A joint purchasing body for waterway and road authorities needs a remote-controlled tracked flail mulcher. Its crews clear brush and thin stems from banks and verges where an operator on the machine could be hurt by a rollover or thrown wood. The contract is for 150 machines a year, awarded by open tender and scored on price and upkeep. Bearings, seals and filters must therefore be standard trade sizes.

The machine travels on the crews' existing trailers and works outdoors all year in dust, rain and chaff, for hours at full load. It follows uneven ground, and the crew sets the cutting height with hand tools. A stop control is needed on the machine as well as on the remote. A stop or a loss of electric power must hold the machine on a slope, hold the raised head and remove drive from the rotor. The electrical system matches the fleet's 12 V chargers.

| Target | Value |
|---|---|
| Transport length × width × height | at most 2,700 × 1,650 × 1,300 mm |
| Mass | at most 1,350 kg |
| Width of cut | at least 1,050 mm |
| Stems | to 40 mm |
| Cutting height | 40 to 80 mm or wider |
| Rotor torque, continuous | 95 N m |
| Drive torque at each track | 700 N m |
| Travel speed | at least 3.5 km/h |
| Mean ground pressure | at most 35 kPa |
| Slopes | to 20° |
| Raised head above ground | at least 150 mm, with 30 kg of mulch on it |
| Air temperature at full load | to 35 °C |
| Price | at most €32,000 |

**Design reasoning**

**What the loads ask for**

At a hammer tip speed near 46 m/s, 95 N m means about 2,600 rpm and 26 kW. A 28 kW diesel (103 N m at 2,600 rpm) comes close, but after gearbox, belts and fan it leaves only 88 N m at that speed. Price and mass both argue against a larger one. The rotor therefore turns at 2,335 rpm, with 41 m/s at the tips, where 95 N m takes 23 kW. Rotor, tracks and fan must share the engine, so the controller slows the tracks when it droops.

A mass of 1,100 kg gives 10.8 kN. On a 20° slope each track must hold 10.8 × sin 20° / 2 = 1.8 kN; 700 N m at a radius of 95.5 mm gives 7.3 kN.

**Getting 26 kW to a head that moves**

A hydraulic rotor drive is easy to route, but pump and motor at about 0.9 each leave 23 kW, and both cost more than pulleys. A gearbox and two belt stages at 0.97 each leave 25.6 kW. Belts win on power and price.

Belts need fixed centres. The first pulley therefore turns on the arm pivot's axis, its shaft passing through the hollow right trunnion. The cross shaft lies on the head pivot's axis. Lifting changes neither the 334 mm nor the 520 mm between centres. Four XPB belts run from 190 to 224 mm, then three from 180 to 170 mm, which gives 2,335 rpm. Each stage has a jockey inside its slack run, so the belts bend one way only.

The clutch and first driven pulley take 185 mm along the cross shaft. Outside the head they would make the machine 1,670 mm wide, so they sit inboard of the tall drive plate. The clutch lets go without current.

**Engine lengthwise, arms short**

A crosswise engine would save the bevel gearbox. But engine and pumps measure 560 + 290 = 850 mm, and the tub is 788 mm wide inside. The engine stands lengthwise, with a 1:1 bevel gearbox in front and the pumps behind.

Arms twice as long would lift higher, but they add 314 mm and make the machine 2,754 mm long. The arms stay at 334 mm. Two links below them tilt the head up 19° at full lift, which adds to the rise.

Two 50 mm cylinders push on 130 mm levers. At 55 bar they give 2 × 10.8 kN × 0.12 m = 2.6 kN m at the ends of travel. With a head of about 300 kg and 30 kg of mulch taken at the rotor, the need is 3.2 kN × 0.50 m = 1.6 kN m. At work the arms float and the head rides on its own roller, down to 68 mm below the tracks at the lowest cut setting.

The camera stands on a 30 mm post. A 200 mm post would see further over the head but end at 1,308 mm.

**Rotor and shell**

Twenty hammers, 76 mm wide at 57 mm pitch, overlap by 19 mm. Ten angular rows are ordered so that their forces and couples cancel. The drum is a 114.3 × 8 mm tube with welded lugs, trued and balanced after welding. Its spherical roller bearings accept the misalignment of welded side plates; one end is fixed and the other floats.

Hammers are investment cast in 42CrMo4 and hardened: 3,000 a year pays for a wax tool, and the hooked, flared blade would be slow to mill. They swing on hardened bushes. The ground roller's plates have three rows of holes, 24 mm apart. As the roller sits behind the rotor, each row changes the cut by about 30 mm.

**Tracks that stay soft and tight**

Between the end rollers 965 mm of track bears. At 200 mm wide the mean pressure is 10.8 / (2 × 0.965 × 0.20) = 28 kPa; 150 mm tracks would give 37 kPa. The two middle rollers share a bogie that rocks 8° each way.

Each sprocket has a 315 cc orbital motor with a spring-applied brake. At 160 bar and 0.87 efficiency it gives 700 N m. The sprocket hub is heat-treated 42CrMo4 because of its key pressure, and an outboard flange bearing shares the track's pull.

Backing at 700 N m loads the idler with about 13 kN. The recoil spring is caged at 8.8 kN and reaches 15.1 kN after 20 mm, so the idler gives about 14 mm and stays off its stop. At the relief valve's 875 N m the load is a quarter higher, about 16.5 kN, and it reaches the stop.

**Cooling through chaff**

About 28 kW of heat must leave. One cubic metre of air a second carries it with a 25 K rise, which takes about 1 kW of fan. At 12 V that is 83 A, and the alternator gives 40 A. A hydraulic motor turns the 400 mm fan instead and can reverse to clear the screen. Air enters at the tail, where a baffle closes the gap round the cooler, and leaves at the nose and under the hood.

**Making 150 a year to a price**

Press tools and casting patterns for large parts would not pay back. Chassis, frames, head and hood are mostly laser-cut plate, folded where needed, and welded with tabs or mandrels to place them. Track frames and arms are S355, tub and deck S235, and the hood's skins 2 mm DC01. Shafts, rollers and housings are turned; pulleys come from continuous-cast iron bar. One bearing size, 6305, serves at 22 places. Engine, gearbox, clutch, pumps, motors, cylinders, cooling pack and tracks are bought.

**Leads, hoses and stopping**

Looms and hoses run inside the tub and hood. Only the clutch and speed-pickup leads cross to the head, passing close to the arm pivot. Each track has its own closed hydraulic loop. Two relays in series feed the coils of pumps, lift, brakes, clutch and fuel; either stop control drops both. Fuel stops, the clutch opens, the pumps centre, the brakes set and the load-holding valve keeps the head up. With a single relay, a welded contact would defeat both controls. Before each start the controller closes each relay alone. If the coils' supply is then live, the other relay has stuck, and the controller refuses to start the engine.

**Order of assembly and service**

The chassis is welded and coated, then takes rollers and track motors. Gearbox, links, cylinders and arms follow, then the tracks. Tanks, engine, cooler and electrics are lowered in from above. The head is built aside, pinned on and belted, and the hood closes the machine. Doors and a roof lid open for daily checks. A lock pin holds the arms up for work on the rotor. Changing the clutch means taking the head off.

**Check against the brief**

- Transport size: met, 2,440 × 1,485 × 1,140 mm against 2,700 × 1,650 × 1,300 mm.
- Mass: estimated at 1,100 to 1,200 kg; to be weighed.
- Width of cut: met, 19 × 57 + 76 = 1,159 mm against 1,050 mm. The tracks reach 50 mm beyond it on each side and press down some uncut brush.
- Stems to 40 mm: to be tested, at the lower tip speed that the rotor torque asks for.
- Cutting height: met, about 30, 60 and 90 mm against 40 to 80 mm, set with a spanner on two M10 bolts a side.
- Rotor torque: to be tested. 103 × 0.97³ / 0.898 = 105 N m, and about 99 N m with the fan at full speed. The price of the smaller engine is a tip speed of 41 m/s. Alternator, charge pump and travel are not in this sum and may take the margin, so their draw is to be worked out and the torque measured. A shortfall calls for a slower belt ratio or a larger engine.
- Track torque: met at the motors, 700 N m at 160 bar, but not at full speed together with full rotor load.
- Speed: met with the head down, 110 rpm × 0.60 m = 4.0 km/h against 3.5 km/h, with the same limit. Missed with the head up, where the controller allows only 2 km/h so that a sudden stop can't tip the machine. This stays open until the buyer rules on it and on the slope limits below; if refused, the centre of mass must move aft.
- Ground pressure: met, 28 kPa, or 30 kPa at 1,200 kg, against 35 kPa.
- Slopes: to be tested. Facing downhill with the head raised, it is estimated to tip at about 25°, sooner under hard braking. On such slopes the machine may face downhill only with the head down, and the controller enforces this by its tilt sensor and a switch beside the left arm. It takes the head as down only while the arms float and the switch sees the arm, so a broken lead counts as a raised head. With the head up, it holds the machine to 2 km/h on any ground and brings it to a gentle halt at 8° nose-down. From there on the head can be lowered but not raised, and the machine travels only once it is down. A sudden stop at 2 km/h lifts the centre of mass by at most 0.56² / (2 × 9.81) = 16 mm. With that centre an estimated 0.4 m up, tipping from 8° takes 0.4 / cos 25° × (1 − cos 17°) = 19 mm. At 4 km/h the lift could be 1.11² / (2 × 9.81) = 63 mm, while tipping from the level takes 0.4 / cos 25° × (1 − cos 25°) = 41 mm, so the limit of 2 km/h holds there too. It is to be tested with sudden stops, on the level and at 8°. Trailer ramps are climbed forward and backed down, so there the head may stay up.
- Raised head: met, against 150 mm: 239 mm under the roller at the lowest cut setting and about 190 mm at the highest, with the 30 kg.
- Full load at 35 °C: to be tested. The pack is rated for 29 kW in air at 40 °C. At a typical 260 g/kWh the engine burns 8.7 L an hour, so the 24 L tank lasts about 2.8 h.
- Dust and rain: control box, camera and arm switch are IP67; relay box and stop button still need a rating.
- 12 V supply: met, battery, alternator and coils are all 12 V.
- Standard bearings and seals: met, all catalogue sizes, such as 6305 and 35 × 62 × 7 mm.
- Standard filters: not shown; their element sizes are to be fixed before release.
- Stops: at either control or a loss of power, drive is removed, the load-holding valve shuts and the track brakes set. The head's hold is to be tested, and the brakes' on a 20° slope, where each needs 1.8 kN × 0.0955 m = 0.17 kN m. The rotor has no brake and coasts; its run-down time is to be tested too.
- Price: not costed; parts and hours are to be priced before the tender. Belt drive, the 28 kW engine, folded plate and bought units serve it.

design.py (build123d, millimetres) builds the pieces and their assembly, and ends with product, the parts list, where each made piece names the folder of its shop programs. Its other words: bodies: what moves as one, the first standing still; joins: how the copies of a body hold; joints: a tree, each at 0 in the pose drawn; stops: copies that meet at the end of a range; loops: pins that close a linkage; couples: gears, screws, belts and cables; rolls: how it runs on the floor; springs: their two ends; cables: drawn only; order: each copy with the way it comes from, and how far; show: about six seconds of the product at work; along: threaded on before the wire is fixed; carries: the load of its use; yearly: how many are made in a year; spec: the ratings, loads, sizes and flows of such a product; drives: what moves each axis; tools: tool points with their payload. Part 1 of 6:

FILE: design.py
"""Remote-controlled tracked flail mulcher. +x is the machine's left, -y is forward, z is up.

Plates that stand along the machine are sketched in (y, z) and extruded across it.
"""
import math
from collections import defaultdict
from functools import cache

from build123d import *


def polar(radius, angle, about=(0, 0)):
    return (about[0] + radius * math.cos(math.radians(angle)), about[1] + radius * math.sin(math.radians(angle)))


def minus(a, b):
    return (a[0] - b[0], a[1] - b[1])


def belt_centres(length, d1, d2):
    """Distance between two pulleys that a belt of this datum length fits."""
    run = length / 4 - math.pi * (d1 + d2) / 8
    return run + math.sqrt(run**2 - (d1 - d2) ** 2 / 8)


SIDES = (1, -1)  # left, right
LEAD_IN = 0.5
PRESS, SLIP = 0.02, 0.05  # of a turning outer ring in its seat, and of a keyed pulley on its shaft
GREASE_HOLE = 4
SEAM = 0.4  # play of a tube in the hole it is welded into
PITCH = {3: 0.5, 4: 0.7, 5: 0.8, 6: 1, 8: 1.25, 10: 1.5, 12: 1.75, 14: 2, 16: 2, 20: 2.5}  # ISO 261 coarse
CLEAR = {3: 3.4, 4: 4.5, 5: 5.5, 6: 6.6, 8: 9, 10: 11, 12: 13.5, 14: 15.5, 16: 17.5, 20: 22}  # ISO 273 medium
TAP_DRILL = {5: 4.2, 6: 5, 8: 6.8, 10: 8.5, 12: 10.2, 14: 12, 16: 14, 20: 17.5}
KEYS = {30: (8, 7, 4, 3.3), 32: (10, 8, 5, 3.3), 35: (10, 8, 5, 3.3)}  # DIN 6885: width, height, depth in shaft and hub
WASHER, LOCK_WASHER = (13, 37, 3), (13, 19.5, 2)  # ISO 7093 and DIN 25201, M12
WELD_NUT, WELD_HOLE = (19, 10), 15  # DIN 929 M12: flats and height, and the hole for its pilot
CLIPS = {20: (1.2, 19, 1.3), 35: (1.5, 33, 1.6)}  # DIN 471: thickness, groove diameter and width
BORE_CLIP = (2, 65, 2.15)  # DIN 472, for a bore of 62

# ---- Hood; heights count from its lower edge
SHEET, SHEET_R, GAP = 2, 2, 1.5
HOOD_Z, HOOD_HALF, ROOF_HALF = 502, 466, 393
HOOD_H, SIDE_H, CREASE_H = 473, 385, 321
NOSE_Y, NOSE_RUN, DOOR_Y0, DOOR_Y1, TAIL_Y = -494, 156, -207, 584, 960
TAIL_KNEE_H, TAIL_TUCK = 218, 138
SLOTS, SLOT_PITCH, SLOT_W, SLOT_DOWN, SLOT_UP = 11, 46, 20, 71, 88
BELT_GATE_X, BELT_GATE_W, BELT_GATE_H, BELT_GATE_R = -325, 197, 206, 20
MESH_HOLE, MESH_PITCH = 9, 12
NOSE_MESH, NOSE_MESH_GRID = (18, 208), (17, 14)  # first hole, and columns and rows
TAIL_MESH, TAIL_MESH_GRID, SHOULDER_MESH_ROWS = (100, 290), (17, 8), 4
BACK_SLOTS, BACK_SLOT_W, BACK_SLOT_H, BACK_SLOT_Z, BAFFLE_Y, BAFFLE_GAP = 13, 28, 190, 335, 719, 3
DOOR_H, DOOR_EDGE_X, SILL_DROP = 74, 33, 12
HOOD_SCREW_H, HOOD_SCREW_Y = (70, 310), (-260, 616)
HOOP_T, HOOP_R, HOOP_W, HOOP_EDGE, HOOP_FOOT, HOOP_BOLT_X, HOOP_BOLT_PITCH = 6, 8, 76, 12, 56, 428, 44
SPINE_W, SPINE_T = 80, 8
HINGE_X, HINGE_D, HINGE_LEAF, HINGE_SCREW_X, HINGE_SCREWS, HINGE_KNUCKLES = 26, 10, 25, 11, 3, 15
LID_Y, LID_L, LID_W, LID_H, LID_HINGE_X = 690, 255, 756, 27, 290
LID_STOP, LID_STOP_AT = (100, 16, 8), (76, 664)
HATCH_W, HATCH_L, MAGNET_Y, MAGNET_D, LID_GRIP_X, LID_GRIP = 560, 190, 928, 20, 150, (100, 14)
BULLET_D, BULLET_L, BULLET_PIN = 12, 60, 7
STOP_Y, STOP_UP, STOP_HOLE = 655, 62, 22.3  # IEC 60947-5-1 panel hole
AERIAL_UP, AERIAL_STUD, AERIAL_STUD_L = 55, 16, 14  # on the right shoulder
CAMERA_Y, CAMERA_FOOT_D, CAMERA_FOOT_T, CAMERA_POST_D, CAMERA_POST_H = -305, 64, 10, 18, 30
CAMERA_LEAD_X, GROMMET_HOLE = -48, 12
LATCH_H, LATCH_RIVETS, CATCH_REACH, CATCH_HOLE_X, CATCH_PITCH, RIVET_HOLE = 53, (-13, -44), 29.5, 11, 18, 4.3
STRUT_LONG, STRUT_STROKE, STRUT_EYE_T, STRUT_DOOR_X, STRUT_HOOP_H = 485, 200, 10, 230, 243
STRUT_LUG_H, STRUT_LUG_W, STRUT_LUG_T = 23, 40, 4
SHOULDER_ANGLE = math.degrees(math.atan2(HOOD_H - SIDE_H, HOOD_HALF - ROOF_HALF))
SHOULDER_L = math.hypot(HOOD_H - SIDE_H, HOOD_HALF - ROOF_HALF)
NOSE_ANGLE = math.degrees(math.atan2(HOOD_H - CREASE_H, NOSE_RUN))
ROOF_Z = HOOD_Z + HOOD_H
DOOR_MID, DOOR_L = (DOOR_Y0 + DOOR_Y1) / 2, DOOR_Y1 - DOOR_Y0 - 2 * GAP
NOSE_L, TAIL_L, TAIL_Y0 = DOOR_Y0 - GAP - NOSE_Y, TAIL_Y - DOOR_Y1 - GAP, DOOR_Y1 + GAP
SPINE_Y0, SPINE_Y1 = HOOD_SCREW_Y[0] - HOOP_EDGE + HOOP_W, HOOD_SCREW_Y[1] + HOOP_EDGE - HOOP_W
SPINE_L, SPINE_MID = SPINE_Y1 - SPINE_Y0, (SPINE_Y0 + SPINE_Y1) / 2
HINGE_SCREW_PITCH = 320

# ---- Cogged V-belts XPB, in ISO 4183 grooves SPB
BELT_H, BELT_DATUM_W, BELT_OVER = 13, 14, 3.5
MAIN_BELT_L, SIDE_BELT_L, MAIN_PATH, SIDE_PATH = 1400, 1600, 1320, 1590  # datum lengths, and the paths round the two pulleys alone
GROOVE_PITCH, GROOVE_EDGE, GROOVE_UNDER = 19, 12.5, 14
DRIVE_PD, CLUTCH_PD, MAIN_BELTS = 190, 224, 4
UPPER_PD, ROTOR_PD, SIDE_BELTS = 180, 170, 3
MAIN_W, SIDE_W = (2 * GROOVE_EDGE + (n - 1) * GROOVE_PITCH for n in (MAIN_BELTS, SIDE_BELTS))
JOCKEY_PD, JOCKEY_STUD_D, JOCKEY_SPIGOT_D = 140, 40, 30  # XPB belts bend to 112
MAIN_JOCKEY, SIDE_JOCKEY = (162, 158), (170, -65)  # along and beside each stage, from its rear and its lower pulley
MAIN_SLACK, SIDE_SLACK, MAIN_TRAVEL, SIDE_TRAVEL = (MAIN_JOCKEY[0], 119), (SIDE_JOCKEY[0], -47), 70, 55  # screwed right back, and how far they go out from there
FOOT_W, FOOT_T, FOOT_GAP, FOOT_EDGE, FOOT_BOLT_PITCH, FOOT_BOLT_BACK = 120, 12, 40, 28, 84, 20
JACK_BACK, JACK_H, JACK_LUG_W, MAIN_JACK_L, SIDE_JACK_L = 33, 22, 30, 100, 80
MAIN_X, PULLEY_RIM = -265, 11  # inner face of the first stage
CLUTCH_WEB, CLUTCH_PCD = 48, 104

# ---- Axes across the machine, as (y, z)
HEAD_PIVOT = (-760, 545)  # also the cross shaft
ARM_L, ARM_RISE = belt_centres(MAIN_PATH, DRIVE_PD, CLUTCH_PD), 20
ARM_PIVOT = polar(ARM_L, -ARM_RISE, HEAD_PIVOT)  # also the drive shaft
SIDE_L, SIDE_FALL = belt_centres(SIDE_PATH, UPPER_PD, ROTOR_PD), 41.5
ROTOR = polar(SIDE_L, 180 + SIDE_FALL, HEAD_PIVOT)
LINK_FOOT, LINK_EYE = (-380, 280), (-820, 240)  # two links under the arms hold the head's pitch
LIFT_RANGE = (-10, 35)

# ---- Chassis
TUB_HALF, TUB_T, TUB_R, TUB_Z, TUB_Y0, TUB_Y1 = 400, 6, 8, 222, -490, 620
FLOOR_Z, FLOOR_Y1, MOTOR_CUT_Z = TUB_Z + TUB_T, 570, 375
TUB_NOTCH_Y, TUB_NOTCH_Z = (375, 595), 435
PULLEY_CUT_Z, POST_W = 320, 15
BELT_WINDOW = (MAIN_W + 30, 70)  # in the bulkhead, behind the drive pulley
CROSS_TUBE, CROSS_WALL, CROSS_Y = 60, 4, (-372, 360)
DECK_T, DECK_HALF, DECK_Y1, DECK_REAR_Y = 6, 463, 815, 600
SHELF_X, SHELF_Y = -270, (-170, 265)
DECK_Z = HOOD_Z + DECK_T
BULKHEAD_Y, BULKHEAD_T, CHEEK_T, CHEEK_R, CHEEK_LOW, CHEEK_TAB = -335, 10, 12, 70, 110, 60
TOP_BEAM_Y, TOP_BEAM_L, SHIM_T = -332, 840, 2
GUARD_HALF, GUARD_T, GUARD_LINE = 290, 4, ((0, 0), (30, 0), (65, -38), (190, -38), (235, 40), (235, HOOD_Z - TUB_Z))
LASH_X, LASH_Y, LASH_HOLE, TOW_EYE = 300, -455, 32, (836, 262)

# ---- Track units; x counts outward from a track's middle
TRACK_X, TRACK_W, TRACK_T, TRACK_LINKS, TRACK_CORD = 530, 200, 16, 55, 7.5
CLEAT_H, CLEAT_FOOT, CLEAT_TOP, CLEAT_STAGGER = 16, 28, 16, 5
HORN_H, HORN_IN, HORN_OUT, WINDOW_W, WINDOW_L = 24, 13, 26, 24, 30
WHEEL_R, ROLLER_R, ROLLER_W, WAIST_HALF, WAIST_DEEP = 88, 62, 126, 29, 28
ROLLER_Z, WHEEL_Z = CLEAT_H + TRACK_T + ROLLER_R, 278
SPROCKET, IDLER = (665, WHEEL_Z), (-620.5, WHEEL_Z)  # the idler is set where the cords, 55 x 60 long, are taut
FRONT_ROLLER, REAR_ROLLER, BOGIE, BOGIE_HALF, BOGIE_ROCK = (-420, ROLLER_Z), (545, ROLLER_Z), (75, 135), 160, 8
BOGIE_ROLLERS = [(BOGIE[0] + way * BOGIE_HALF, ROLLER_Z) for way in (-1, 1)]
FRAME_T, FRAME_IN, FORK_IN, FRAME_Y0, FRAME_Y1 = 8, 77, 68, -460, 400
FRAME_FRONT = [(FRAME_Y1, FLOOR_Z), (FRAME_Y0, FLOOR_Z), (FRAME_Y0, 62, 36), (-240, 62, 30), (-175, 145, 20), (25, 145), (50, 112, 15), (100, 112, 15), (125, 145), (315, 160, 12), (410, 62, 20)]
REAR_PLATE_Y, REAR_PLATE_R, REAR_PLATE_TOP, REAR_PLATE_HEEL = 485, 85, 285, (575, 92, 30)
AXLE_D, AXLE_HOLE, AXLE_TAP, AXLE_SHORT = 24.96, 25.3, 28, 0.5
B6305, WHEEL_SEAL, WHEEL_BORE, BEARING_SUNK = (25, 62, 17), (35, 62, 7), 50, 8  # each bearing lies in grease behind a DIN 3760 seal
WHEEL_SEAT, WHEEL_SEAT_L = B6305[1] - PRESS, BEARING_SUNK + B6305[2]
DISTANCE_D, DISTANCE_WALL, DISTANCE_L = 32, 3, ROLLER_W - 2 * WHEEL_SEAT_L
STUD_D, STUD_COLLAR_D, B6204 = 20, 27, (20, 47, 14)  # carrier rollers and jockeys
FRAME_DRAIN, FRAME_DRAIN_D, FORK_HOLE, FORK_HOLE_D = (439, 91), 12, (-36, 6), 8
BOGIE_TUBE_D, BOGIE_TUBE_HALF, BOGIE_BUSH, BOGIE_SEAL, BOGIE_HEEL_Y = 40, FRAME_IN - 0.5, (25, 28, 20), (25, 32, 4), 120
FORK_BACK, FORK_PLATE_T, FORK_H = 122, 15, 94
SLIDER, SLIDER_WALL, SLIDER_L, SLIDER_END_T = 50, 5, 203.5, 20
SLIDE, RECOIL = (-15, 45), 20  # as the screw sets the idler, and as its spring gives
GUIDE, GUIDE_WALL, GUIDE_Y, GUIDE_L = 60, 4, -360, 145
SEAT_Y, SEAT_D, SEAT_T, SEAT_SLEEVE_D = -194, 88, 8, 49
SPRING_D, SPRING_WIRE, SPRING_L, SPRING_FREE, SPRING_COILS = 90, 18, 257, 284.5, 9  # 8.8 kN as caged, 15.1 kN at its stop; backing at full torque pulls 13.3 kN
ABUTMENT_Y, ABUTMENT_T, ABUTMENT_W, ABUTMENT_FOOT_T, TENSION_ROD_L = SEAT_Y + SEAT_T + SPRING_L, 15, 90, 12, 445
ABUTMENT_BOLTS = (114, 56)
SPRING_NOTCH_W = 60  # in the abutment's foot
CARRIER_R, CARRIER_W, CARRIER_X, CARRIER_POST_T = 55, 52, 30, 12
CARRIER = (195, WHEEL_Z + WHEEL_R - CARRIER_R)
TEETH, TOOTH_H, SPROCKET_T, SPROCKET_PCD, SPROCKET_PILOT, SPROCKET_FLANGE_D = 10, 14, 20, 88, 50, 112
SPROCKET_HUB_D, SPROCKET_HUB_L, SPROCKET_FLANGE_T, MOTOR_SHAFT = 56, 58, 12, 32
SPROCKET_SPIGOT_D, SPROCKET_SPIGOT_L = MOTOR_SHAFT - 0.03, 15
MOTOR_PILOT, MOTOR_PCD, MOTOR_FLANGE_T, MOTOR_L = 100, 134, 20, 235
UCF205 = dict(side=95, hub=68, bolts=70, hole=12, flange=14, high=27, middle=16, bore=25, seat=52, ring=34.1, short=14.3, outer=17, rim=33.7, grub=6)
F208 = dict(side=130, hub=100, bolts=102, hole=16, flange=16, high=36, middle=21, bore=40, seat=80, ring=49.2, short=19, outer=21, rim=51.8, grub=8)

# ---- Arms and lift
ARM_T, ARM_IN = 15, (300, -134)  # inner faces, left and right
ARM_DISC_R, ARM_BOSS_R, ARM_BUSH_D, ARM_BUSH_FLANGE, TRUNNION_D = 95, 58, 88, 3, 80
CHEEK_IN = [x + s * (ARM_T + ARM_BUSH_FLANGE + 0.5) for s, x in zip(SIDES, ARM_IN)]
TRUNNION_FLANGE_D, TRUNNION_FLANGE_T, TRUNNION_PCD, TRUNNION_L, TRUNNION_BODY_L = 140, 12, 116, 34, 92
TRUNNION_BORE, TRUNNION_SHOULDER, B22206 = 54, 60, (30, 62, 25)
TORQUE_TUBE, TORQUE_D, TORQUE_WALL, TORQUE_X0 = polar(120, 215), 50, 10, -250  # from the arm pivot
LEVER_R, CYLINDER_X, LUG_T, LUG_GAP, CYLINDER_PIN = 130, 215, 12, 31, 25
CYLINDER_CLOSED, CYLINDER_STROKE = 305, 100
LEVER_ANGLE = 270 + sum(LIFT_RANGE) / 2
ROD_PIN = polar(LEVER_R, LEVER_ANGLE, ARM_PIVOT)
LOWEST_PIN = polar(LEVER_R, LEVER_ANGLE - LIFT_RANGE[0], ARM_PIVOT)
BARREL_PIN = (LOWEST_PIN[0] + CYLINDER_CLOSED + 0.25, LOWEST_PIN[1])
PIVOT_D, PIVOT_BUSH, PIVOT_FLANGE_D, PIVOT_FLANGE_T, PIVOT_HUB_D, PIVOT_HUB_L, PIVOT_PCD = 35, (35, 39, 50), 160, 16, 60, 35, 130
PIVOT_TUBE_D, PIVOT_TUBE_WALL, PIVOT_HEAD_D, PIVOT_HEAD_T = 45, 4.8, 44, 6
ARM_KNEE_R, ARM_KNEE_ANGLE = 115, -10
LOCK_R, LOCK_ANGLE, LOCK_LIFT, LOCK_D, LOCK_PARK = 110, 236, 34, 16, (362, -455)  # a pin through the left cheek and arm holds the head up for service
ARM_SWITCH_AT, ARM_SWITCH_TIP, ARM_SWITCH_TAIL = polar(84, 240), 13, 24  # from the arm pivot; the left arm covers it up to about 20 degrees of lift
ARM_TIES = [(-62, -22), (-98, -6), (-160, 18)]  # for cable ties, from the arm pivot
DRIVE_D, DRIVE_COLLAR_D, DRIVE_COLLAR_L, DRIVE_TIP_X, DRIVE_KEY_L = 30, 37, 12, 20, 70

# ---- Head; outlines count from the rotor's axis
HEAD_IN, HEAD_PLATE_T, SHELL_T, SHELL_R = 620, 10, 5, 8
ROOF_H, ROOF_FRONT, REAR_WALL_Y, REAR_WALL_LOW = 249, -92, 260, -50
LIP, CREASE = (-320, 108), (-224, 129)
LIP_HOLES, LIP_HOLE_PITCH, LIP_HOLE_BACK = 8, 164, 24
SLOPE_HOLES, SLOPE_HOLE_DOWN = (-395, 500), 25
HEAD_FRONT = [(-322, 108), (-330, -75, 70), (-275, -122, 80), (-100, -178, 150), (228, -178, 40), (258, -130, 30), (262, -50), (303, -50, 3), (303, -2, 5), (282, 40, 30)]
HEAD_BACK = [(282, 105, 30), (305, 145, 5), (305, 192, 5), (265, 205, 3), (265, ROOF_H, 3), (-84, ROOF_H), CREASE]
TOWER = [(282, 95, 20), (528, 312, 90), (520, 440, 70), (400, 468, 200), (262, 478, 90), (-72, ROOF_H), (-84, ROOF_H), CREASE]
TOWER_WINDOW = [(45, 278, 8), (98, 268, 8), (205, 335, 15), (222, 378, 8), (200, 398, 8)]
TOWER_HOLE, TOWER_HOLE_D = (250, 374), 11
TOWER_RIM_T, TOWER_RIM_W, TOWER_RIM_TIP, TOWER_RIM_END = 4, 50, 18, 345
BEAM, BEAM_WALL, BEAM_H = 40, 3, (168, -26)
BRACKET_T, BRACKET_GAP, BRACKET_R, BRACKET_FOOT = 12, 14, 55, -190
BRACKET_OUT = [x - s * BRACKET_GAP for s, x in zip(SIDES, ARM_IN)]
LINK_X, LINK_L, LINK_LUG_R = [x + s * LUG_GAP / 2 for s, x in zip(SIDES, BRACKET_OUT)], math.dist(LINK_FOOT, LINK_EYE), 27
BRACE, BRACE_WALL, BRACE_AT = (30, 60), 3, (-50, -81)  # from the head pivot
STAND_X, STAND_R, STAND_FOOT = -450, 90, -205
CROSS_D, CROSS_END_D, CROSS_KEY_L, CROSS_HOLE, B3207 = 40, 35, 56, 55, (35, 72, 27)
CLUTCH_FIELD_L, CLUTCH_ROTOR_L, CLUTCH_D = 40, 40, 224
FIELD_BACK, FIELD_BEARING_Z, B6011 = 13, 17, (55, 90, 18)  # from the stand
FIELD_FORK, FIELD_SLOT = (30, 42, 10), 22
ROTOR_D, ROTOR_WALL, ROTOR_HALF, PLUG_LIP, PLUG_L = 114.3, 8, 580, 6, 36
PLUG_LAND_D, PLUG_LAND, TRUING_STOCK = 96, 1.5, 1
WEIGHT_T, WEIGHT_H, WEIGHT_L, WEIGHT_X = 20, 15, 44, 560
HAMMER_PITCH, HAMMER_STEP, HAMMER_R = 57, 36, 82
HAMMER_ROWS = (0, 4, 8, 2, 6, 9, 4, 1, 6, 3, 8, 5, 0, 7, 2, 5, 9, 3, 7, 1)  # in this order they leave neither a force nor a couple
HAMMER_BOSS_R, HAMMER_BOSS_W, HAMMER_W, HAMMER_BORE, HAMMER_FLARE, HAMMER_PAD = 20, 35, 76, 25, (40, 64), 20
HAMMER_BLADE = [(8, -16), (56, -17, 40), (81, -8, 14), (84, 26), (82.5, 26), (70, 0, 12), (50, -4, 40), (10, 14)]
HAMMER_LUG_T, HAMMER_LUG_R, HAMMER_LUG_FOOT, BUSH_D, BUSH_L, BUSH_BORE = 10, 20, 30, 23.8, 37, 16.5
STUB_PILOT, STUB_PILOT_L, STUB_FLANGE_D, STUB_FLANGE_T, STUB_PCD, B22309 = 25, 12, 100, 12, 78, (45, 100, 36)
INNER_SEAL, OUTER_SEAL, LOCKNUT = (60, 80, 10), (40, 52, 7), (45, 65, 10)  # DIN 3760 seals, DIN 981 KM9
HOUSING_D, HOUSING_T, HOUSING_PCD, HOUSING_HUB_D, HOUSING_HUB_L = 200, 14, 168, 132, 44
HOUSING_SPIGOT_D, HOUSING_SPIGOT_L, SKIRT_L, SKIRT_GAP, BEARING_Z = 120, 16, 42, 1, -2
CAP_T, CAP_BOSS_D, CAP_H, CAP_PCD, CAP_ROOM_D, CAP_ROOM_H = 8, 86, 16, 116, 72, 7.5
SEAL_CAP_T, SEAL_CAP_NIPPLE_H, BEARING_FLOAT = 12, 5, 1.5
SIDE_X = HEAD_IN + HEAD_PLATE_T + HOUSING_HUB_L + CAP_H + 4  # inner face of the side stage, on the right
COVER_R, COVER_BULGE_R, COVER_DEEP, COVER_POSTS = 105, 80, 150, ((255, 0), (380, 0))
MARKS, MARK_R, MARK_D, MARK_DEEP, PICKUP_GAP = 6, 80, 10, 3, 1
PICKUP_AT = polar(MARK_R, -45)  # from the cross shaft
GROUND_D, GROUND_WALL, GROUND_HALF, GROUND_PLUG_L = 140, 5, 605, 32
GROUND_SUNK, GROUND_FLOAT = 12, 1.5  # of each bearing under the roller's end, and from its stub's collar
GROUND_ROLLER = (-925, GROUND_D / 2)
HEIGHT_BOLTS, HEIGHT_STEP, HEIGHT_STEPS, HEIGHT_PLATE_T = ((-92, 86), (-2, 86)), 24, 3, 10  # from the roller
RAIL_H, RAIL_T, RAIL_SCREWS, RAIL_PITCH, STRIP_L = 40, 10, 5, 270, 1200
BAR_H, BAR_T, BAR_TOOTH, BAR_TEETH = 54, 10, 18, 20
FLAP_Y, FLAP_Z, FLAP_H, FLAP_T, KEEPER_H, KEEPER_T = -250, 98, 92, 6, 28, 4  # folded back, the flap stays outside the hammers' circle

# ---- Under the hood
CRANK_Z = ARM_PIVOT[1]
GEARBOX_R, GEARBOX_HALF, GEARBOX_FLANGE, GEARBOX_BOLTS, GEARBOX_PILOT = 75, 75, 136, 110, 80
COUPLING_Y, COUPLING_L, COUPLING_GRIP, ENGINE_Y0, ENGINE_Y1 = -322, 78, 45, -250, 310
COUPLING_D, COUPLING_T, COUPLING_PCD = 215.9, 8, 200  # SAE J620 flywheel 6 1/2
CLEANER_AT, SNORKEL_X, SNORKEL_D, SNORKEL_END = (430, 770), -330, 50, 860
SILENCER_AT, EXHAUST_D, EXHAUST_X, EXHAUST_Z, EXHAUST_THREAD, LAGGING = (-345, 760), 40, -455, 650, 18, 10
MOUNT_X, MOUNT_Y, MOUNT_D, MOUNT_H, ENGINE_FOOT_T = 145, (-120, 220), 75, 50, 10
PUMP_PILOT, PUMP_BOLTS, PUMP_L = 82.55, 106.4, 290  # SAE J744 size A
TANK_X, TANK_Y, TANK_W, TANK_L, TANK_H, TANK_T, TANK_FLANGE = 255, 420, 250, 240, 420, 3, 26
NECK_D, NECK_BORE, NECK_H, NECK_AT = 48, 40, 30, (60, -60)
SUCTION_Y, SUCTION_Z, DRAIN_Y, WEIR_Y, WEIR_H = 500, 265, 480, 430, 250
BATTERY, BATTERY_X, BATTERY_Y, STRAP_W, STRAP_FOOT = (175, 242, 190), 290, 86, 40, 32  # EN 50342 size L2
VALVE, VALVE_AT, VALVE_BOLTS = (100, 120, 70), (-325, -240), (76, 96)
BOX, BOX_AT, BOX_WALL, BOX_LID_H, BOX_BOLTS = (160, 260, 75), (-365, -10), 3, 15, (110, 284)
BOARD, BOARD_AT, BOARD_RISE = (110, 160, 1.6), (0, -35), 10
BOARD_HOLES = [(x, y) for x in (-50, 50) for y in (-75, 0, 75)]
RELAY_BOX, RELAY_AT, RELAY_BOLTS = (110, 90, 70), (-365, 210), 130
COOLER, COOLER_Y, COOLER_BOLTS, HEADER_H, COOLER_PORT_X, COOLER_DRAIN_X = (520, 70, 420), 755, 560, 45, 140, -170
SHROUD_DEEP, SHROUD_RING_L, SHROUD_T, FAN_GAP, FAN_SPOKE_T = 40, 50, 1.5, 3, 12
FAN_D, FAN_BLADES, FAN_CHORD, FAN_PITCH, FAN_HUB_D, FAN_HUB_L, FAN_HUB_GAP = 400, 7, 90, 30, 140, 50, 6
FAN_MOTOR, FAN_VALVE, FAN_PORT_X, FAN_COIL_D, FAN_COIL_L, FAN_COIL_PITCH = (70, 85, 70), (90, 76, 40), 25, 34, 50, 38
FAN_SHAFT_D, FAN_SHAFT_L = 12, 36


# ---------------------------------------------------------------- sketches and places
MIN = (Align.CENTER, Align.CENTER, Align.MIN)
CUT = Mode.SUBTRACT


def outline(*corners):
    """A polygon; a third number rounds that corner."""
    with BuildSketch() as shape:
        Polygon(*[c[:2] for c in corners], align=None)
        for c in corners:
            if len(c) > 2:
                fillet(shape.vertices().sort_by_distance((c[0], c[1], 0))[0], c[2])
    return shape.sketch


def turned(*corners):
    """Half the section of a round piece, from (diameter, z); a third number chamfers that corner."""
    with BuildSketch(Plane.XZ) as shape:
        Polygon(*[(c[0] / 2, c[1]) for c in corners], align=None)
        for c in corners:
            if len(c) > 2:
                chamfer(shape.vertices().sort_by_distance((c[0] / 2, c[1], 0))[0], c[2])
    return shape.sketch


def runs(wheels):
    """The tangents from each circle (u, v, radius) to the next, anticlockwise: start, end and the outward angle."""
    found = []
    for a, b in zip(wheels, [*wheels[1:], wheels[0]]):
        out = math.degrees(math.atan2(b[1] - a[1], b[0] - a[0]) - math.acos((a[2] - b[2]) / math.dist(a[:2], b[:2])))
        found.append((polar(a[2], out, a), polar(b[2], out, b), out))
    return found


def wrapped(*wheels):
    """The face that a cord round these circles encloses; a negative radius is a hollow, 0 a corner."""
    legs = runs(wheels)
    with BuildSketch() as shape:
        with BuildLine():
            for wheel, (start, end, out), (on, _, next_out) in zip([*wheels[1:], wheels[0]], legs, [*legs[1:], legs[0]]):
                Line(start, end)
                if wheel[2]:
                    sweep_angle = (next_out - out) % 360 - 360 * (wheel[2] < 0)
                    ThreePointArc(end, polar(wheel[2], out + sweep_angle / 2, wheel), on)
        make_face()
    return shape.sketch


def beside(line, distance):
    """The polyline that runs this far to the left of the line."""
    ways = [math.degrees(math.atan2(b[1] - a[1], b[0] - a[0])) for a, b in zip(line, line[1:])]
    turns = [(b - a + 180) % 360 - 180 for a, b in zip([ways[0], *ways], [*ways, ways[-1]])]
    return [polar(distance / math.cos(math.radians(turn / 2)), way + 90 + turn / 2, point) for point, way, turn in zip(line, [ways[0], *ways], turns)]


def folded(line, thick=SHEET, radius=SHEET_R):
    """The section of a bent sheet that lies to the left of the line."""
    left = [(b[0] - a[0]) * (c[1] - b[1]) > (b[1] - a[1]) * (c[0] - b[0]) for a, b, c in zip(line, line[1:], line[2:])]
    back = beside(line, thick)
    near = [(*p[:2], radius + thick * turn) for p, turn in zip(line[1:], left)]
    far = [(*p, radius + thick * (not turn)) for p, turn in zip(back[1:], left)]
    return outline(line[0][:2], *near, line[-1][:2], back[-1], *far[::-1], back[0])


def ring_of(diameter, count, start=0):
    return [polar(diameter / 2, start + 360 * k / count) for k in range(count)]


def grid_of(width, length, about=(0, 0)):
    return [(about[0] + a * width / 2, about[1] + b * length / 2) for a in (-1, 1) for b in (-1, 1)]


def row_of(count, pitch):
    return [(k - (count - 1) / 2) * pitch for k in range(count)]


def bores(diameter, places):
    """Round holes in the sketch being drawn."""
    with Locations(*places):
        Circle(diameter / 2, mode=CUT)


def tapped(size, depth):
    """A blind thread below the current place, drilled four pitches deeper."""
    CounterBoreHole(TAP_DRILL[size] / 2, size / 2, depth, depth + 4 * PITCH[size])


def keyseat(shaft, middle, length):
    """A closed keyway on the +x side of a shaft along z."""
    with Locations(Plane((shaft / 2 - KEYS[shaft][2], 0, middle), x_dir=(0, 0, 1), z_dir=(1, 0, 0))):
        add(make_key(shaft, length), mode=CUT)


def keyway(shaft):
    """An open keyway on the +x side of a bore along z."""
    Box(shaft / 2 + KEYS[shaft][3], KEYS[shaft][0], 400, align=(Align.MIN, Align.CENTER, Align.CENTER), mode=CUT)


def across(x, at=(0, 0), way=1, turn=0):
    """A place whose z runs across the machine, toward +x or -x, and whose y points up."""
    return Location(Plane((x, *at[:2]), x_dir=(0, way, 0), z_dir=(way, 0, 0))) * Rot(0, 0, turn)


def along(y, at=(0, 0), way=-1):
    """A place whose z runs along the machine, through (x, z), and whose y points up."""
    return Location(Plane((at[0], y, at[1]), x_dir=(-way, 0, 0), z_dir=(0, way, 0)))


def plate(side, x, thick, at=(0, 0)):
    """The place of an upright plate that fills x to x + thick, counted toward that side."""
    return across(x if side > 0 else -x - thick, at)


def shoulder(y=0, up=0):
    """On the hood's left shoulder, in the hood's own heights."""
    return Plane((HOOD_HALF, y, SIDE_H), x_dir=(0, 1, 0), z_dir=(polar(1, 90 - SHOULDER_ANGLE)[0], 0, polar(1, 90 - SHOULDER_ANGLE)[1])).location * Pos(0, up)


FLIP = Rot(180, 0, 0)


# ---------------------------------------------------------------- hood
def hood_line(low=0, end=0):
    return [(HOOD_HALF, low), (HOOD_HALF, SIDE_H), (ROOF_HALF, HOOD_H), (end, HOOD_H)]


def mesh_holes(first, grid):
    return [(first[0] + i * MESH_PITCH, first[1] + j * MESH_PITCH) for i in range(grid[0]) for j in range(grid[1])]


def nose_run(height):
    """How far behind the front face the nose's slope reaches this height."""
    return (height - CREASE_H) * NOSE_RUN / (HOOD_H - CREASE_H)


@cache
def make_nose_shell():
    """Roof, shoulders and sides of the nose in one piece. Origin: foot of the front face."""
    side_end, roof_end = nose_run(SIDE_H - SHEET), nose_run(HOOD_H - SHEET)
    with BuildPart() as shell:
        extrude(Plane.XZ * folded(hood_line()), NOSE_L, dir=(0, 1, 0))
        extrude(Plane.YZ * outline((0, CREASE_H), (side_end, SIDE_H - SHEET), (side_end, HOOD_H), (0, HOOD_H)), HOOD_HALF, mode=CUT)
        extrude(shoulder() * outline((0, 3), (side_end, 3), (roof_end, SHOULDER_L - 3), (roof_end, SHOULDER_L + 6), (0, SHOULDER_L + 6)), 8, both=True, mode=CUT)
        with Locations((0, 0, HOOD_H)):
            Box(2 * ROOF_HALF - 4, 2 * roof_end, 4 * SHEET, mode=CUT)
        mirror(about=Plane.YZ)
        with Locations((0, CAMERA_Y - NOSE_Y, HOOD_H)):
            Hole(CLEAR[12] / 2)
            with Locations((CAMERA_LEAD_X, 0)):
                Hole(GROMMET_HOLE / 2)
        with Locations(*[across(0, (HOOD_SCREW_Y[0] - NOSE_Y, h)) for h in HOOD_SCREW_H]):
            Cylinder(CLEAR[6] / 2, 2 * HOOD_HALF + 1, mode=CUT)
        with Locations(*[across(0, p) for p in mesh_holes(NOSE_MESH, NOSE_MESH_GRID) if p[0] > max(nose_run(p[1]), -1) + NOSE_MESH[0]]):
            Box(MESH_HOLE, MESH_HOLE, 2 * HOOD_HALF + 1, mode=CUT)
        with Locations(across(-HOOD_HALF, (SILENCER_AT[0] - NOSE_Y, EXHAUST_Z - HOOD_Z))):  # for the exhaust
            Cylinder(EXHAUST_D / 2 + 11, 3 * SHEET, mode=CUT)
    return shell.part


@cache
def make_nose_front():
    """Front face and slope, with the air slots across the crease and the gate for the belts."""
    _, knee, top, _ = beside(hood_line(), SHEET + SEAM / 2)
    slope = Plane((0, 0, CREASE_H), x_dir=(1, 0, 0), z_dir=(0, *polar(1, 90 + NOSE_ANGLE)))
    knee_up, top_up = ((p[1] - CREASE_H) / math.sin(math.radians(NOSE_ANGLE)) for p in (knee, top))
    half = HOOD_HALF - SHEET
    with BuildPart() as front:
        extrude(Plane.YZ * folded([(nose_run(top[1]), top[1]), (0, CREASE_H), (0, 0)]), half, both=True)
        for s in SIDES:
            extrude(slope * outline((s * half, knee_up - 1), (s * half, top_up + 1), (s * (top[0] - 1), top_up + 1)), 2 * SHEET, both=True, mode=CUT)
        with BuildSketch(Plane.XZ):
            with Locations(*[(x, CREASE_H) for x in row_of(SLOTS, SLOT_PITCH)]):
                SlotOverall(2 * SLOT_DOWN, SLOT_W, rotation=90)
            with Locations((BELT_GATE_X, 0)):
                RectangleRounded(BELT_GATE_W, 2 * BELT_GATE_H, BELT_GATE_R)
        extrude(amount=-3 * SHEET, mode=CUT)
        with BuildSketch(slope):
            with Locations(*[(x, 0) for x in row_of(SLOTS, SLOT_PITCH)]):
                SlotOverall(2 * SLOT_UP, SLOT_W, rotation=90)
        extrude(amount=-3 * SHEET, mode=CUT)
    return front.part


@cache
def make_tail_shell():
    """Roof, shoulders and sides behind the doors. Origin: foot of the door seam."""
    with BuildPart() as shell:
        extrude(Plane.XZ * folded(hood_line()), TAIL_L, dir=(0, 1, 0))
        extrude(Plane.YZ * outline((TAIL_L - TAIL_TUCK, 0), (TAIL_L, 0), (TAIL_L, TAIL_KNEE_H)), HOOD_HALF, mode=CUT)
        mirror(about=Plane.YZ)
        with BuildSketch(Plane.XY.offset(HOOD_H)):
            with Locations((0, LID_Y + LID_L / 2 - TAIL_Y0)):
                RectangleRounded(HATCH_W, HATCH_L, 20)
        extrude(amount=-SHEET, mode=CUT)
        with Locations((0, MAGNET_Y - TAIL_Y0, HOOD_H)):
            Hole(CLEAR[6] / 2)
        with Locations(shoulder(STOP_Y - TAIL_Y0, STOP_UP)):
            Cylinder(STOP_HOLE / 2, 4 * SHEET, mode=CUT)
        with Locations(Rot(0, 0, 180) * shoulder(TAIL_Y0 - STOP_Y, AERIAL_UP)):
            Cylinder(AERIAL_STUD / 2 + 0.25, 4 * SHEET, mode=CUT)
        with Locations(*[across(0, (HOOD_SCREW_Y[1] - TAIL_Y0, h)) for h in HOOD_SCREW_H]):
            Cylinder(CLEAR[6] / 2, 2 * HOOD_HALF + 1, mode=CUT)
        sides = [across(s * HOOD_HALF, p) for s in SIDES for p in mesh_holes(TAIL_MESH, TAIL_MESH_GRID)]
        shoulders = [Rot(0, 0, 90 - 90 * s) * shoulder(s * y, up) for s in SIDES for y, up in mesh_holes((TAIL_MESH[0], MESH_PITCH + 1), (TAIL_MESH_GRID[0], SHOULDER_MESH_ROWS))]
        with Locations(*sides, *shoulders):
            Box(MESH_HOLE, MESH_HOLE, 3 * SHEET, mode=CUT)
    return shell.part


@cache
def make_tail_back():
    """The rear wall, with the cooler's air slots. Origin: its rear face at the hood's lower edge."""
    _, knee, top, _ = beside(hood_line(), SHEET + SEAM / 2)
    half = HOOD_HALF - SHEET
    with BuildPart() as back:
        extrude(Plane.YZ * folded([(-TAIL_TUCK, 0), (0, TAIL_KNEE_H), (0, top[1])]), half, both=True)
        with BuildSketch(Plane.XZ):
            for s in SIDES:
                add(outline((s * half, knee[1] - 1), (s * half, top[1]), (s * top[0], top[1])))
            with Locations(*[(x, BACK_SLOT_Z) for x in row_of(BACK_SLOTS, SLOT_PITCH)]):
                SlotOverall(BACK_SLOT_H, BACK_SLOT_W, rotation=90)
        extrude(amount=SHEET, mode=CUT)
        with BuildSketch(Plane((0, -TAIL_TUCK / 2, TAIL_KNEE_H / 2), x_dir=(1, 0, 0), z_dir=(0, TAIL_KNEE_H, -TAIL_TUCK))):
            with Locations(*[(x, 0) for x in row_of(BACK_SLOTS, SLOT_PITCH)]):
                SlotOverall(BACK_SLOT_H, BACK_SLOT_W, rotation=90)
        extrude(amount=2 * SHEET, both=True, mode=CUT)
    return back.part


@cache
def make_baffle():
    """Closes the tail round the cooler, so that fan and engine draw only outside air. It slides on and off with the tail."""
    foot, knee, top, _ = beside(hood_line(DECK_T + BAFFLE_GAP), SHEET)
    feet, side, high = COOLER_BOLTS / 2 + 15 + BAFFLE_GAP, COOLER[0] / 2 + BAFFLE_GAP, foot[1] + COOLER[2]
    window = [(26, high + 25), (26, high), (side, high, 2), (side, foot[1] + 10), (feet, foot[1] + 10), (feet, foot[1])]
    half = [*window, foot, (*knee, 4), (*top, 4)]
    with BuildPart() as baffle:
        with BuildSketch():
            add(outline(*half, *[(-c[0], *c[1:]) for c in half[::-1]]))
            bores(SNORKEL_D + 14, [(SNORKEL_X, CLEANER_AT[1] - HOOD_Z)])
        extrude(amount=SHEET)
    return baffle.part


@cache
def make_door():
    """A gull-wing door, the same on both sides."""
    with BuildPart() as door:
        extrude(Plane.XZ * folded(hood_line(DOOR_H, DOOR_EDGE_X)), DOOR_L / 2, both=True)
        with BuildSketch(Plane.YZ.offset(HOOD_HALF)):
            with Locations(*[(y, LATCH_H + CATCH_REACH + CATCH_HOLE_X) for y in row_of(2, CATCH_PITCH)]):
                Circle(RIVET_HOLE / 2)
        extrude(amount=-SHEET, mode=CUT)
    return door.part


@cache
def make_sill():
    with BuildPart() as sill:
        with BuildSketch():
            add(outline((-DOOR_L / 2, -SILL_DROP, 3), (DOOR_L / 2, -SILL_DROP, 3), (DOOR_L / 2, DOOR_H - 2 * GAP), (-DOOR_L / 2, DOOR_H - 2 * GAP)))
            bores(RIVET_HOLE, [(0, LATCH_H + h) for h in LATCH_RIVETS])
        extrude(amount=SHEET)
    return sill.part


@cache
def make_hoop():
    """Carries nose or tail and gives the doors their landing. Origin: in line with the hood screws."""
    line = beside(hood_line(DECK_T), SHEET)
    with BuildPart() as hoop:
        extrude(Plane.XZ.offset(HOOP_EDGE) * folded([(line[0][0] - HOOP_FOOT, DECK_T), *line], HOOP_T, HOOP_R), HOOP_W, dir=(0, 1, 0))
        with BuildSketch(Plane.YZ.offset(HOOD_HALF)):
            with Locations(*[(0, h) for h in HOOD_SCREW_H]):
                Circle(3)  # M6
        extrude(amount=-SHEET - HOOP_T, mode=CUT)
        with BuildSketch(Plane.XY.offset(DECK_T)):
            with Locations(*[(HOOP_BOLT_X, HOOP_W / 2 - HOOP_EDGE + y) for y in row_of(2, HOOP_BOLT_PITCH)]):
                Circle(CLEAR[6] / 2)
        extrude(amount=HOOP_T, mode=CUT)
        mirror(about=Plane.YZ)
    return hoop.part


@cache
def make_spine():
    with BuildPart() as spine:
        with BuildSketch():
            Rectangle(SPINE_W, SPINE_L)
            bores(5, [(s * HINGE_SCREW_X, y) for s in SIDES for y in row_of(HINGE_SCREWS, HINGE_SCREW_PITCH)])  # M5
        extrude(amount=SPINE_T)
    return spine.part


@cache
def make_strut_lug():
    with BuildPart() as lug:
        with BuildSketch():
            add(wrapped((0, 0, 13), (-STRUT_LUG_W / 2, -STRUT_LUG_H, 0), (STRUT_LUG_W / 2, -STRUT_LUG_H, 0)))
            bores(8.2, [(0, 0)])
        extrude(amount=STRUT_LUG_T)
    return lug.part


@cache
def make_roof_lid():
    """A shallow tray, upside down over the cooler's filler."""
    corner = SHEET + SHEET_R + 1  # each flange stops short of the next one's bend
    with BuildPart() as lid:
        extrude(Plane.XZ * folded([(LID_W / 2, 0), (LID_W / 2, LID_H), (-LID_W / 2, LID_H), (-LID_W / 2, 0)]), LID_L / 2 - corner, both=True)
        extrude(Plane.YZ * folded([(LID_L / 2, 0), (LID_L / 2, LID_H), (-LID_L / 2, LID_H), (-LID_L / 2, 0)]), LID_W / 2 - corner, both=True)
        with BuildSketch(Plane.XZ.offset(-LID_L / 2)):  # finger notches
            with Locations(*[(s * LID_GRIP_X, 0) for s in SIDES]):
                RectangleRounded(LID_GRIP[0], 2 * LID_GRIP[1], 6)
        extrude(amount=SHEET, mode=CUT)
    return lid.part


@cache
def make_lid_stop():
    """The open lid leans on it, just past upright and clear of the doors."""
    with BuildPart() as stop:
        with BuildSketch():
            RectangleRounded(*LID_STOP[:2], 3)
        extrude(amount=LID_STOP[2])
    return stop.part


@cache
def make_camera_foot():
    with BuildPart() as foot:
        revolve(turned((12.5, 0), (CAMERA_FOOT_D, 0, LEAD_IN), (CAMERA_FOOT_D, CAMERA_FOOT_T, 3), (12.5, CAMERA_FOOT_T, LEAD_IN)))
    return foot.part


CAMERA_STUD_L, CAMERA_TIP_L = 32, 14


@cache
def make_camera_post():
    """M12 down through the roof, M12 up into the swivel."""
    top = CAMERA_POST_H + CAMERA_TIP_L
    with BuildPart() as post:
        revolve(turned((0, -CAMERA_STUD_L), (12, -CAMERA_STUD_L, 1), (12, -4), (9.5, -4), (9.5, 0), (CAMERA_POST_D, 0, LEAD_IN), (CAMERA_POST_D, CAMERA_POST_H, LEAD_IN),
                       (9.5, CAMERA_POST_H), (9.5, CAMERA_POST_H + 4), (12, CAMERA_POST_H + 4), (12, top, 1), (0, top)))
    return post.part


# ---------------------------------------------------------------- chassis
MOUNTS = [(s * MOUNT_X, y) for s in SIDES for y in MOUNT_Y]
TANK_HOLES = grid_of(TANK_W - 40, TANK_L + TANK_FLANGE)
TANK_BOLTS = [(s * TANK_X + x, TANK_Y + y) for s in SIDES for x, y in TANK_HOLES]
STRAP_HOLES = row_of(2, BATTERY[1] + STRAP_FOOT + 12)
HOOP_BOLTS = [(s * HOOP_BOLT_X, y + way * (HOOP_W / 2 - HOOP_EDGE) + step) for y, way in zip(HOOD_SCREW_Y, (1, -1)) for s in SIDES for step in row_of(2, HOOP_BOLT_PITCH)]
COOLER_HOLES = grid_of(COOLER_BOLTS, 40, (0, COOLER_Y))
RELAY_HOLES = [(RELAY_AT[0] + x, RELAY_AT[1]) for x in row_of(2, RELAY_BOLTS)]
TUB_IN, TUB_H = TUB_HALF - TUB_T, HOOD_Z - TUB_Z
BULKHEAD_LOOM_HOLE, LOOM_HOLE_D = (-110, 475), 25
SWITCH_LEAD_HOLE = (371, ARM_PIVOT[1] + ARM_SWITCH_AT[1])

@cache
def make_tub():
    """Floor and sides in one piece. Origin: under the floor."""
    with BuildPart() as tub:
        extrude(Plane.XZ.offset(-TUB_Y0) * folded([(-TUB_HALF, TUB_H), (-TUB_HALF, 0), (TUB_HALF, 0), (TUB_HALF, TUB_H)], TUB_T, TUB_R), TUB_Y1 - TUB_Y0, dir=(0, 1, 0))
        with BuildSketch(Plane.YZ):
            with Locations((TUB_Y1, 0)):  # room for the track motors
                RectangleRounded(2 * (TUB_Y1 - FLOOR_Y1), 2 * (MOTOR_CUT_Z - TUB_Z), 20)
            with Locations((sum(TUB_NOTCH_Y) / 2, TUB_H)):  # warm air leaves under the hood
                RectangleRounded(TUB_NOTCH_Y[1] - TUB_NOTCH_Y[0], 2 * (HOOD_Z - TUB_NOTCH_Z), 10)
        extrude(amount=TUB_HALF, both=True, mode=CUT)
        with BuildSketch(Plane.YZ):
            with Locations((TUB_Y0, TUB_H)):  # the drive pulley goes on from the right
                RectangleRounded(2 * (BULKHEAD_Y - TUB_Y0 - 4), 2 * (HOOD_Z - PULLEY_CUT_Z), 20)
        extrude(amount=-TUB_HALF, mode=CUT)
        with BuildSketch():
            with Locations(*MOUNTS):
                Circle(CLEAR[12] / 2)
            with Locations(*TANK_BOLTS, *grid_of(*VALVE_BOLTS, VALVE_AT), *[(BATTERY_X, BATTERY_Y + y) for y in STRAP_HOLES]):
                Circle(3)  # M6
            with Locations((0, 60)):  # under the sump's drain plug
                Circle(30)
            with Locations(*[(s * TANK_X, DRAIN_Y) for s in SIDES]):  # under the tanks' drain plugs
                Circle(20)
            with Locations(LOCK_PARK):
                Circle((LOCK_D + SEAM) / 2)
        extrude(amount=TUB_T, mode=CUT)
    return tub.part


@cache
def make_deck():
    """The ledge that the hood stands on, with a shelf for the electrics."""
    with BuildPart() as deck:
        with BuildSketch():
            add(outline((DECK_HALF, TUB_Y0, 5), (DECK_HALF, DECK_Y1, 5), (-DECK_HALF, DECK_Y1, 5), (-DECK_HALF, BULKHEAD_Y, 5), (-TUB_IN, BULKHEAD_Y), (-TUB_IN, SHELF_Y[0], 10), (SHELF_X, SHELF_Y[0], 10),
                        (SHELF_X, SHELF_Y[1], 10), (-TUB_IN, SHELF_Y[1], 10), (-TUB_IN, DECK_REAR_Y, 10), (-100, DECK_REAR_Y, 10), (-100, DECK_REAR_Y + 50, 20), (100, DECK_REAR_Y + 50, 20), (100, DECK_REAR_Y, 10),
                        (TUB_IN, DECK_REAR_Y, 10), (TUB_IN, TUB_Y0)))
            bores(6, [*HOOP_BOLTS, *COOLER_HOLES, *grid_of(*BOX_BOLTS, BOX_AT), *RELAY_HOLES])  # M6
        extrude(amount=DECK_T)
    return deck.part


@cache
def make_bulkhead():
    """Carries the gearbox and both cheeks. Origin: on the floor."""
    high = DECK_Z - FLOOR_Z
    with BuildPart() as wall:
        with BuildSketch():
            add(outline((-TUB_IN, 0, TUB_R + 1), (TUB_IN, 0, TUB_R + 1), (TUB_IN, high), (-TUB_IN, high)))
            bores(GEARBOX_PILOT + 2, [(0, CRANK_Z - FLOOR_Z)])
            bores(CLEAR[10], grid_of(GEARBOX_BOLTS, GEARBOX_BOLTS, (0, CRANK_Z - FLOOR_Z)))
            bores(LOOM_HOLE_D, [(x, z - FLOOR_Z) for x, z in (BULKHEAD_LOOM_HOLE, SWITCH_LEAD_HOLE)])
            with Locations(*[(s * CYLINDER_X, BARREL_PIN[1] - FLOOR_Z + 3) for s in SIDES]):
                RectangleRounded(76, 110, 20, mode=CUT)
            with Locations(*[(x + s * CHEEK_T / 2, CRANK_Z - FLOOR_Z) for s, x in zip(SIDES, CHEEK_IN)]):
                Rectangle(CHEEK_T + SEAM, CHEEK_TAB + SEAM, mode=CUT)
            with Locations((MAIN_X - MAIN_W / 2, CRANK_Z - FLOOR_Z)):  # the belts pass over the pulley's rim here
                RectangleRounded(*BELT_WINDOW, 10, mode=CUT)
        extrude(amount=BULKHEAD_T)
    return wall.part


@cache
def make_gearbox_shim():
    """Picked from 1 to 3 thick, so that the gearbox lines up with the drive shaft; its bolts are tightened last."""
    with BuildPart() as shim:
        with BuildSketch():
            RectangleRounded(GEARBOX_FLANGE, GEARBOX_FLANGE, 5)
            bores(GEARBOX_PILOT + 2, [(0, 0)])
            bores(CLEAR[10], grid_of(GEARBOX_BOLTS, GEARBOX_BOLTS))
        extrude(amount=SHIM_T)
    return shim.part


def cheek(*ears):
    """Holds an arm's trunnion; a tab places it in the bulkhead. Origin: the arm pivot."""
    back = BULKHEAD_Y - ARM_PIVOT[0]
    with BuildPart() as side:
        with BuildSketch():
            add(wrapped((0, 0, CHEEK_R), *[(y, z, 26) for y, z, _ in ears], (back, -CHEEK_LOW, 0), (back, CHEEK_R, 0)))
            with Locations((back, 0)):
                Rectangle(2 * BULKHEAD_T, CHEEK_TAB)
            bores(TRUNNION_D, [(0, 0)])
            bores(10, ring_of(TRUNNION_PCD, 4, 45))  # M10
            for y, z, hole in ears:
                bores(hole, [(y, z)])
        extrude(amount=CHEEK_T)
    return side.part


@cache
def make_cheek():
    return cheek()


@cache
def make_left_cheek():
    """With an ear for the lock pin and one for the arm switch, tapped M12 x 1."""
    return cheek((*polar(LOCK_R, LOCK_ANGLE - LOCK_LIFT), LOCK_D + SEAM), (*ARM_SWITCH_AT, 12))


@cache
def make_link_foot():
    """Stands on the floor against the bulkhead. Origin: the link's pin."""
    back, low = minus((BULKHEAD_Y, FLOOR_Z), LINK_FOOT)
    with BuildPart() as foot:
        with BuildSketch():
            add(wrapped((0, 0, LINK_LUG_R), (-back, low, 0), (back, low, 0), (back, LINK_LUG_R, 0)))
            bores(CYLINDER_PIN, [(0, 0)])
        extrude(amount=LUG_T)
    return foot.part


@cache
def make_lashing_eye():
    """In the corner between floor and front cross tube."""
    back, front, low = CROSS_Y[0] - CROSS_TUBE / 2, TUB_Y0 + 2, TUB_Z - CROSS_TUBE
    with BuildPart() as eye:
        with BuildSketch():
            add(outline((back, TUB_Z), (front, TUB_Z), (front, low, 28), (back, low)))
            bores(LASH_HOLE, [(LASH_Y, (TUB_Z + low) / 2)])
        extrude(amount=LUG_T)
    return eye.part


@cache
def make_tow_rib():
    """Runs from the rear cross tube round the motor guard to the deck; its eye is for towing and lashing."""
    front, low = CROSS_Y[1] + CROSS_TUBE / 2, TUB_Z - CROSS_TUBE
    _, knee, *guard = [(FLOOR_Y1 + y, TUB_Z + z) for y, z in GUARD_LINE]
    with BuildPart() as rib:
        with BuildSketch():
            add(outline((front, TUB_Z), (front, low), (guard[-1][0], low - 8, 40), (TOW_EYE[0] + 42, TOW_EYE[1] - 8, 40), (DECK_Y1, HOOD_Z), *guard[::-1], (*knee, 2 * GUARD_T)))
            bores(LASH_HOLE, [TOW_EYE])
        extrude(amount=LUG_T)
    return rib.part


@cache
def make_corner_post():
    with BuildPart() as post:
        extrude(outline((-POST_W, 0), (0, 0, TUB_R + 1), (0, HOOD_Z - FLOOR_Z), (-POST_W, HOOD_Z - FLOOR_Z)), TUB_T)
    return post.part


@cache
def make_motor_guard():
    """Closes the tub behind the track motors and props the deck. Origin: the floor's rear edge."""
    with BuildPart() as guard:
        extrude(Plane.YZ * folded(GUARD_LINE, GUARD_T, GUARD_T), GUARD_HALF, both=True)
    return guard.part


def box_tube(width, high, wall, length):
    """A length of hollow section along z, about its middle."""
    with BuildPart() as tube:
        with BuildSketch():
            RectangleRounded(width, high, 1.5 * wall)
            RectangleRounded(width - 2 * wall, high - 2 * wall, 0.5 * wall, mode=CUT)
        extrude(amount=length / 2, both=True)
    return tube.part


def round_tube(diameter, wall, length):
    with BuildPart() as tube:
        Cylinder(diameter / 2, length)
        Hole(diameter / 2 - wall)
    return tube.part


CROSS_L, CROSS_Z = 2 * (TRACK_X + FRAME_IN + FRAME_T), TUB_Z - CROSS_TUBE / 2


@cache
def make_cross_tube():
    return box_tube(CROSS_TUBE, CROSS_TUBE, CROSS_WALL, CROSS_L)


FLOOR_BEAM_L = CROSS_Y[1] - CROSS_Y[0] - CROSS_TUBE


@cache
def make_floor_beam():
    """Lies under a cylinder's feet and carries their moment to the cross tubes."""
    return box_tube(CROSS_TUBE, CROSS_TUBE, CROSS_WALL, FLOOR_BEAM_L)


@cache
def make_top_beam():
    """Stiffens the bulkhead's top edge against the arms' pull."""
    return box_tube(CROSS_TUBE, CROSS_TUBE, CROSS_WALL, TOP_BEAM_L)


@cache
def make_cylinder_foot():
    low = FLOOR_Z - BARREL_PIN[1]
    with BuildPart() as foot:
        with BuildSketch():
            add(wrapped((0, 0, 27), (-27, low, 0), (50, low, 0)))
            bores(CYLINDER_PIN, [(0, 0)])
        extrude(amount=LUG_T)
    return foot.part


# ---------------------------------------------------------------- track units
def frame_sketch(*rear):
    """A track frame's side, with notches for the cross tubes and holes for the axles."""
    with BuildSketch() as side:
        add(outline(*FRAME_FRONT, *rear))
        with Locations(*[(y, CROSS_Z + TUB_T) for y in CROSS_Y]):
            Rectangle(CROSS_TUBE + SEAM, CROSS_TUBE + 2 * TUB_T, mode=CUT)
        bores(AXLE_HOLE, [FRONT_ROLLER, REAR_ROLLER, BOGIE])
        bores(FRAME_DRAIN_D, [FRAME_DRAIN])
    return side.sketch


def rear_sketch():
    """The tall end of a track frame, round the sprocket's axis."""
    return wrapped((*SPROCKET, REAR_PLATE_R), (REAR_PLATE_Y, REAR_PLATE_TOP, 0), (REAR_PLATE_Y, REAR_PLATE_HEEL[1] - REAR_PLATE_HEEL[2], 0), REAR_PLATE_HEEL)


FRAME_REAR = [(580, 62, 15), (580, 150), (530, 200), (530, REAR_PLATE_TOP), (REAR_PLATE_Y, REAR_PLATE_TOP), (440, 262)]


@cache
def make_outer_frame():
    with BuildPart() as frame:
        extrude(frame_sketch(*FRAME_REAR), FRAME_T)
    return frame.part


@cache
def make_inner_frame():
    """Runs on to carry the track motor."""
    with BuildPart() as frame:
        with BuildSketch():
            add(frame_sketch((REAR_PLATE_Y + 10, 62), (REAR_PLATE_Y + 10, 200), (REAR_PLATE_Y, REAR_PLATE_TOP), (440, 262)))
            add(rear_sketch())
            bores(AXLE_HOLE, [REAR_ROLLER])
            bores(MOTOR_PILOT + SEAM, [SPROCKET])
            bores(CLEAR[10], [polar(MOTOR_PCD / 2, a, SPROCKET) for a in range(45, 360, 90)])
        extrude(amount=FRAME_T)
    return frame.part


@cache
def make_sprocket_plate():
    """Laps over the outer frame and carries the sprocket's outboard bearing. Origin: the sprocket's axis."""
    with BuildPart() as plate_:
        with BuildSketch():
            add(Pos(-SPROCKET[0], -SPROCKET[1]) * rear_sketch())
            bores(12.5, [minus(REAR_ROLLER, SPROCKET)])
            bores(CLEAR[10], grid_of(UCF205["bolts"], UCF205["bolts"]))
            bores(18, [(0, 0)])
        extrude(amount=FRAME_T)
    return plate_.part


@cache
def make_frame_top():
    """Lies on the cross tubes between the frame's sides; its tabs close their notches."""
    with BuildPart() as top:
        with BuildSketch():
            with Locations((0, (FRAME_Y0 + FRAME_Y1) / 2)):
                Rectangle(2 * FRAME_IN, FRAME_Y1 - FRAME_Y0)
            with Locations(*[(0, y) for y in CROSS_Y]):
                Rectangle(2 * (FRAME_IN + FRAME_T), CROSS_TUBE)
            bores(CLEAR[12], grid_of(*ABUTMENT_BOLTS, (0, ABUTMENT_Y + ABUTMENT_T / 2)))
        extrude(amount=TUB_T)
    return top.part


def spool(radius):
    """A double wheel that straddles the track's horns, with a seat for a 6305 and its seal at each end."""
    half, waist = ROLLER_W / 2, 2 * (radius - WAIST_DEEP)
    seat = half - WHEEL_SEAT_L
    end = [(WHEEL_BORE, seat), (WHEEL_SEAT, seat), (WHEEL_SEAT, half, LEAD_IN), (2 * radius, half, 2), (2 * radius, WAIST_HALF + 4), (2 * radius - 8, WAIST_HALF), (waist, WAIST_HALF)]
    with BuildPart() as wheel:
        revolve(turned(*end, *[(c[0], -c[1], *c[2:]) for c in end[::-1]]))
    return wheel.part


@cache
def make_track_roller():
    return spool(ROLLER_R)


@cache
def make_idler():
    return spool(WHEEL_R)


def axle(half):
    """Lies in a hole in each plate, so that its end bolts carry no weight."""
    with BuildPart() as bar:
        revolve(turned((0, -half), (AXLE_D, -half, 1), (AXLE_D, half, 1), (0, half)))
        with Locations(Pos(0, 0, half), Pos(0, 0, -half) * FLIP):
            tapped(12, AXLE_TAP)
    return bar.part


@cache
def make_long_axle():
    return axle(FRAME_IN + FRAME_T - AXLE_SHORT)


@cache
def make_short_axle():
    return axle(FORK_IN + FRAME_T - AXLE_SHORT)


@cache
def make_bogie_pin():
    """Flush with the frame, so that its bolts can't pinch the bogie."""
    return axle(FRAME_IN + FRAME_T)
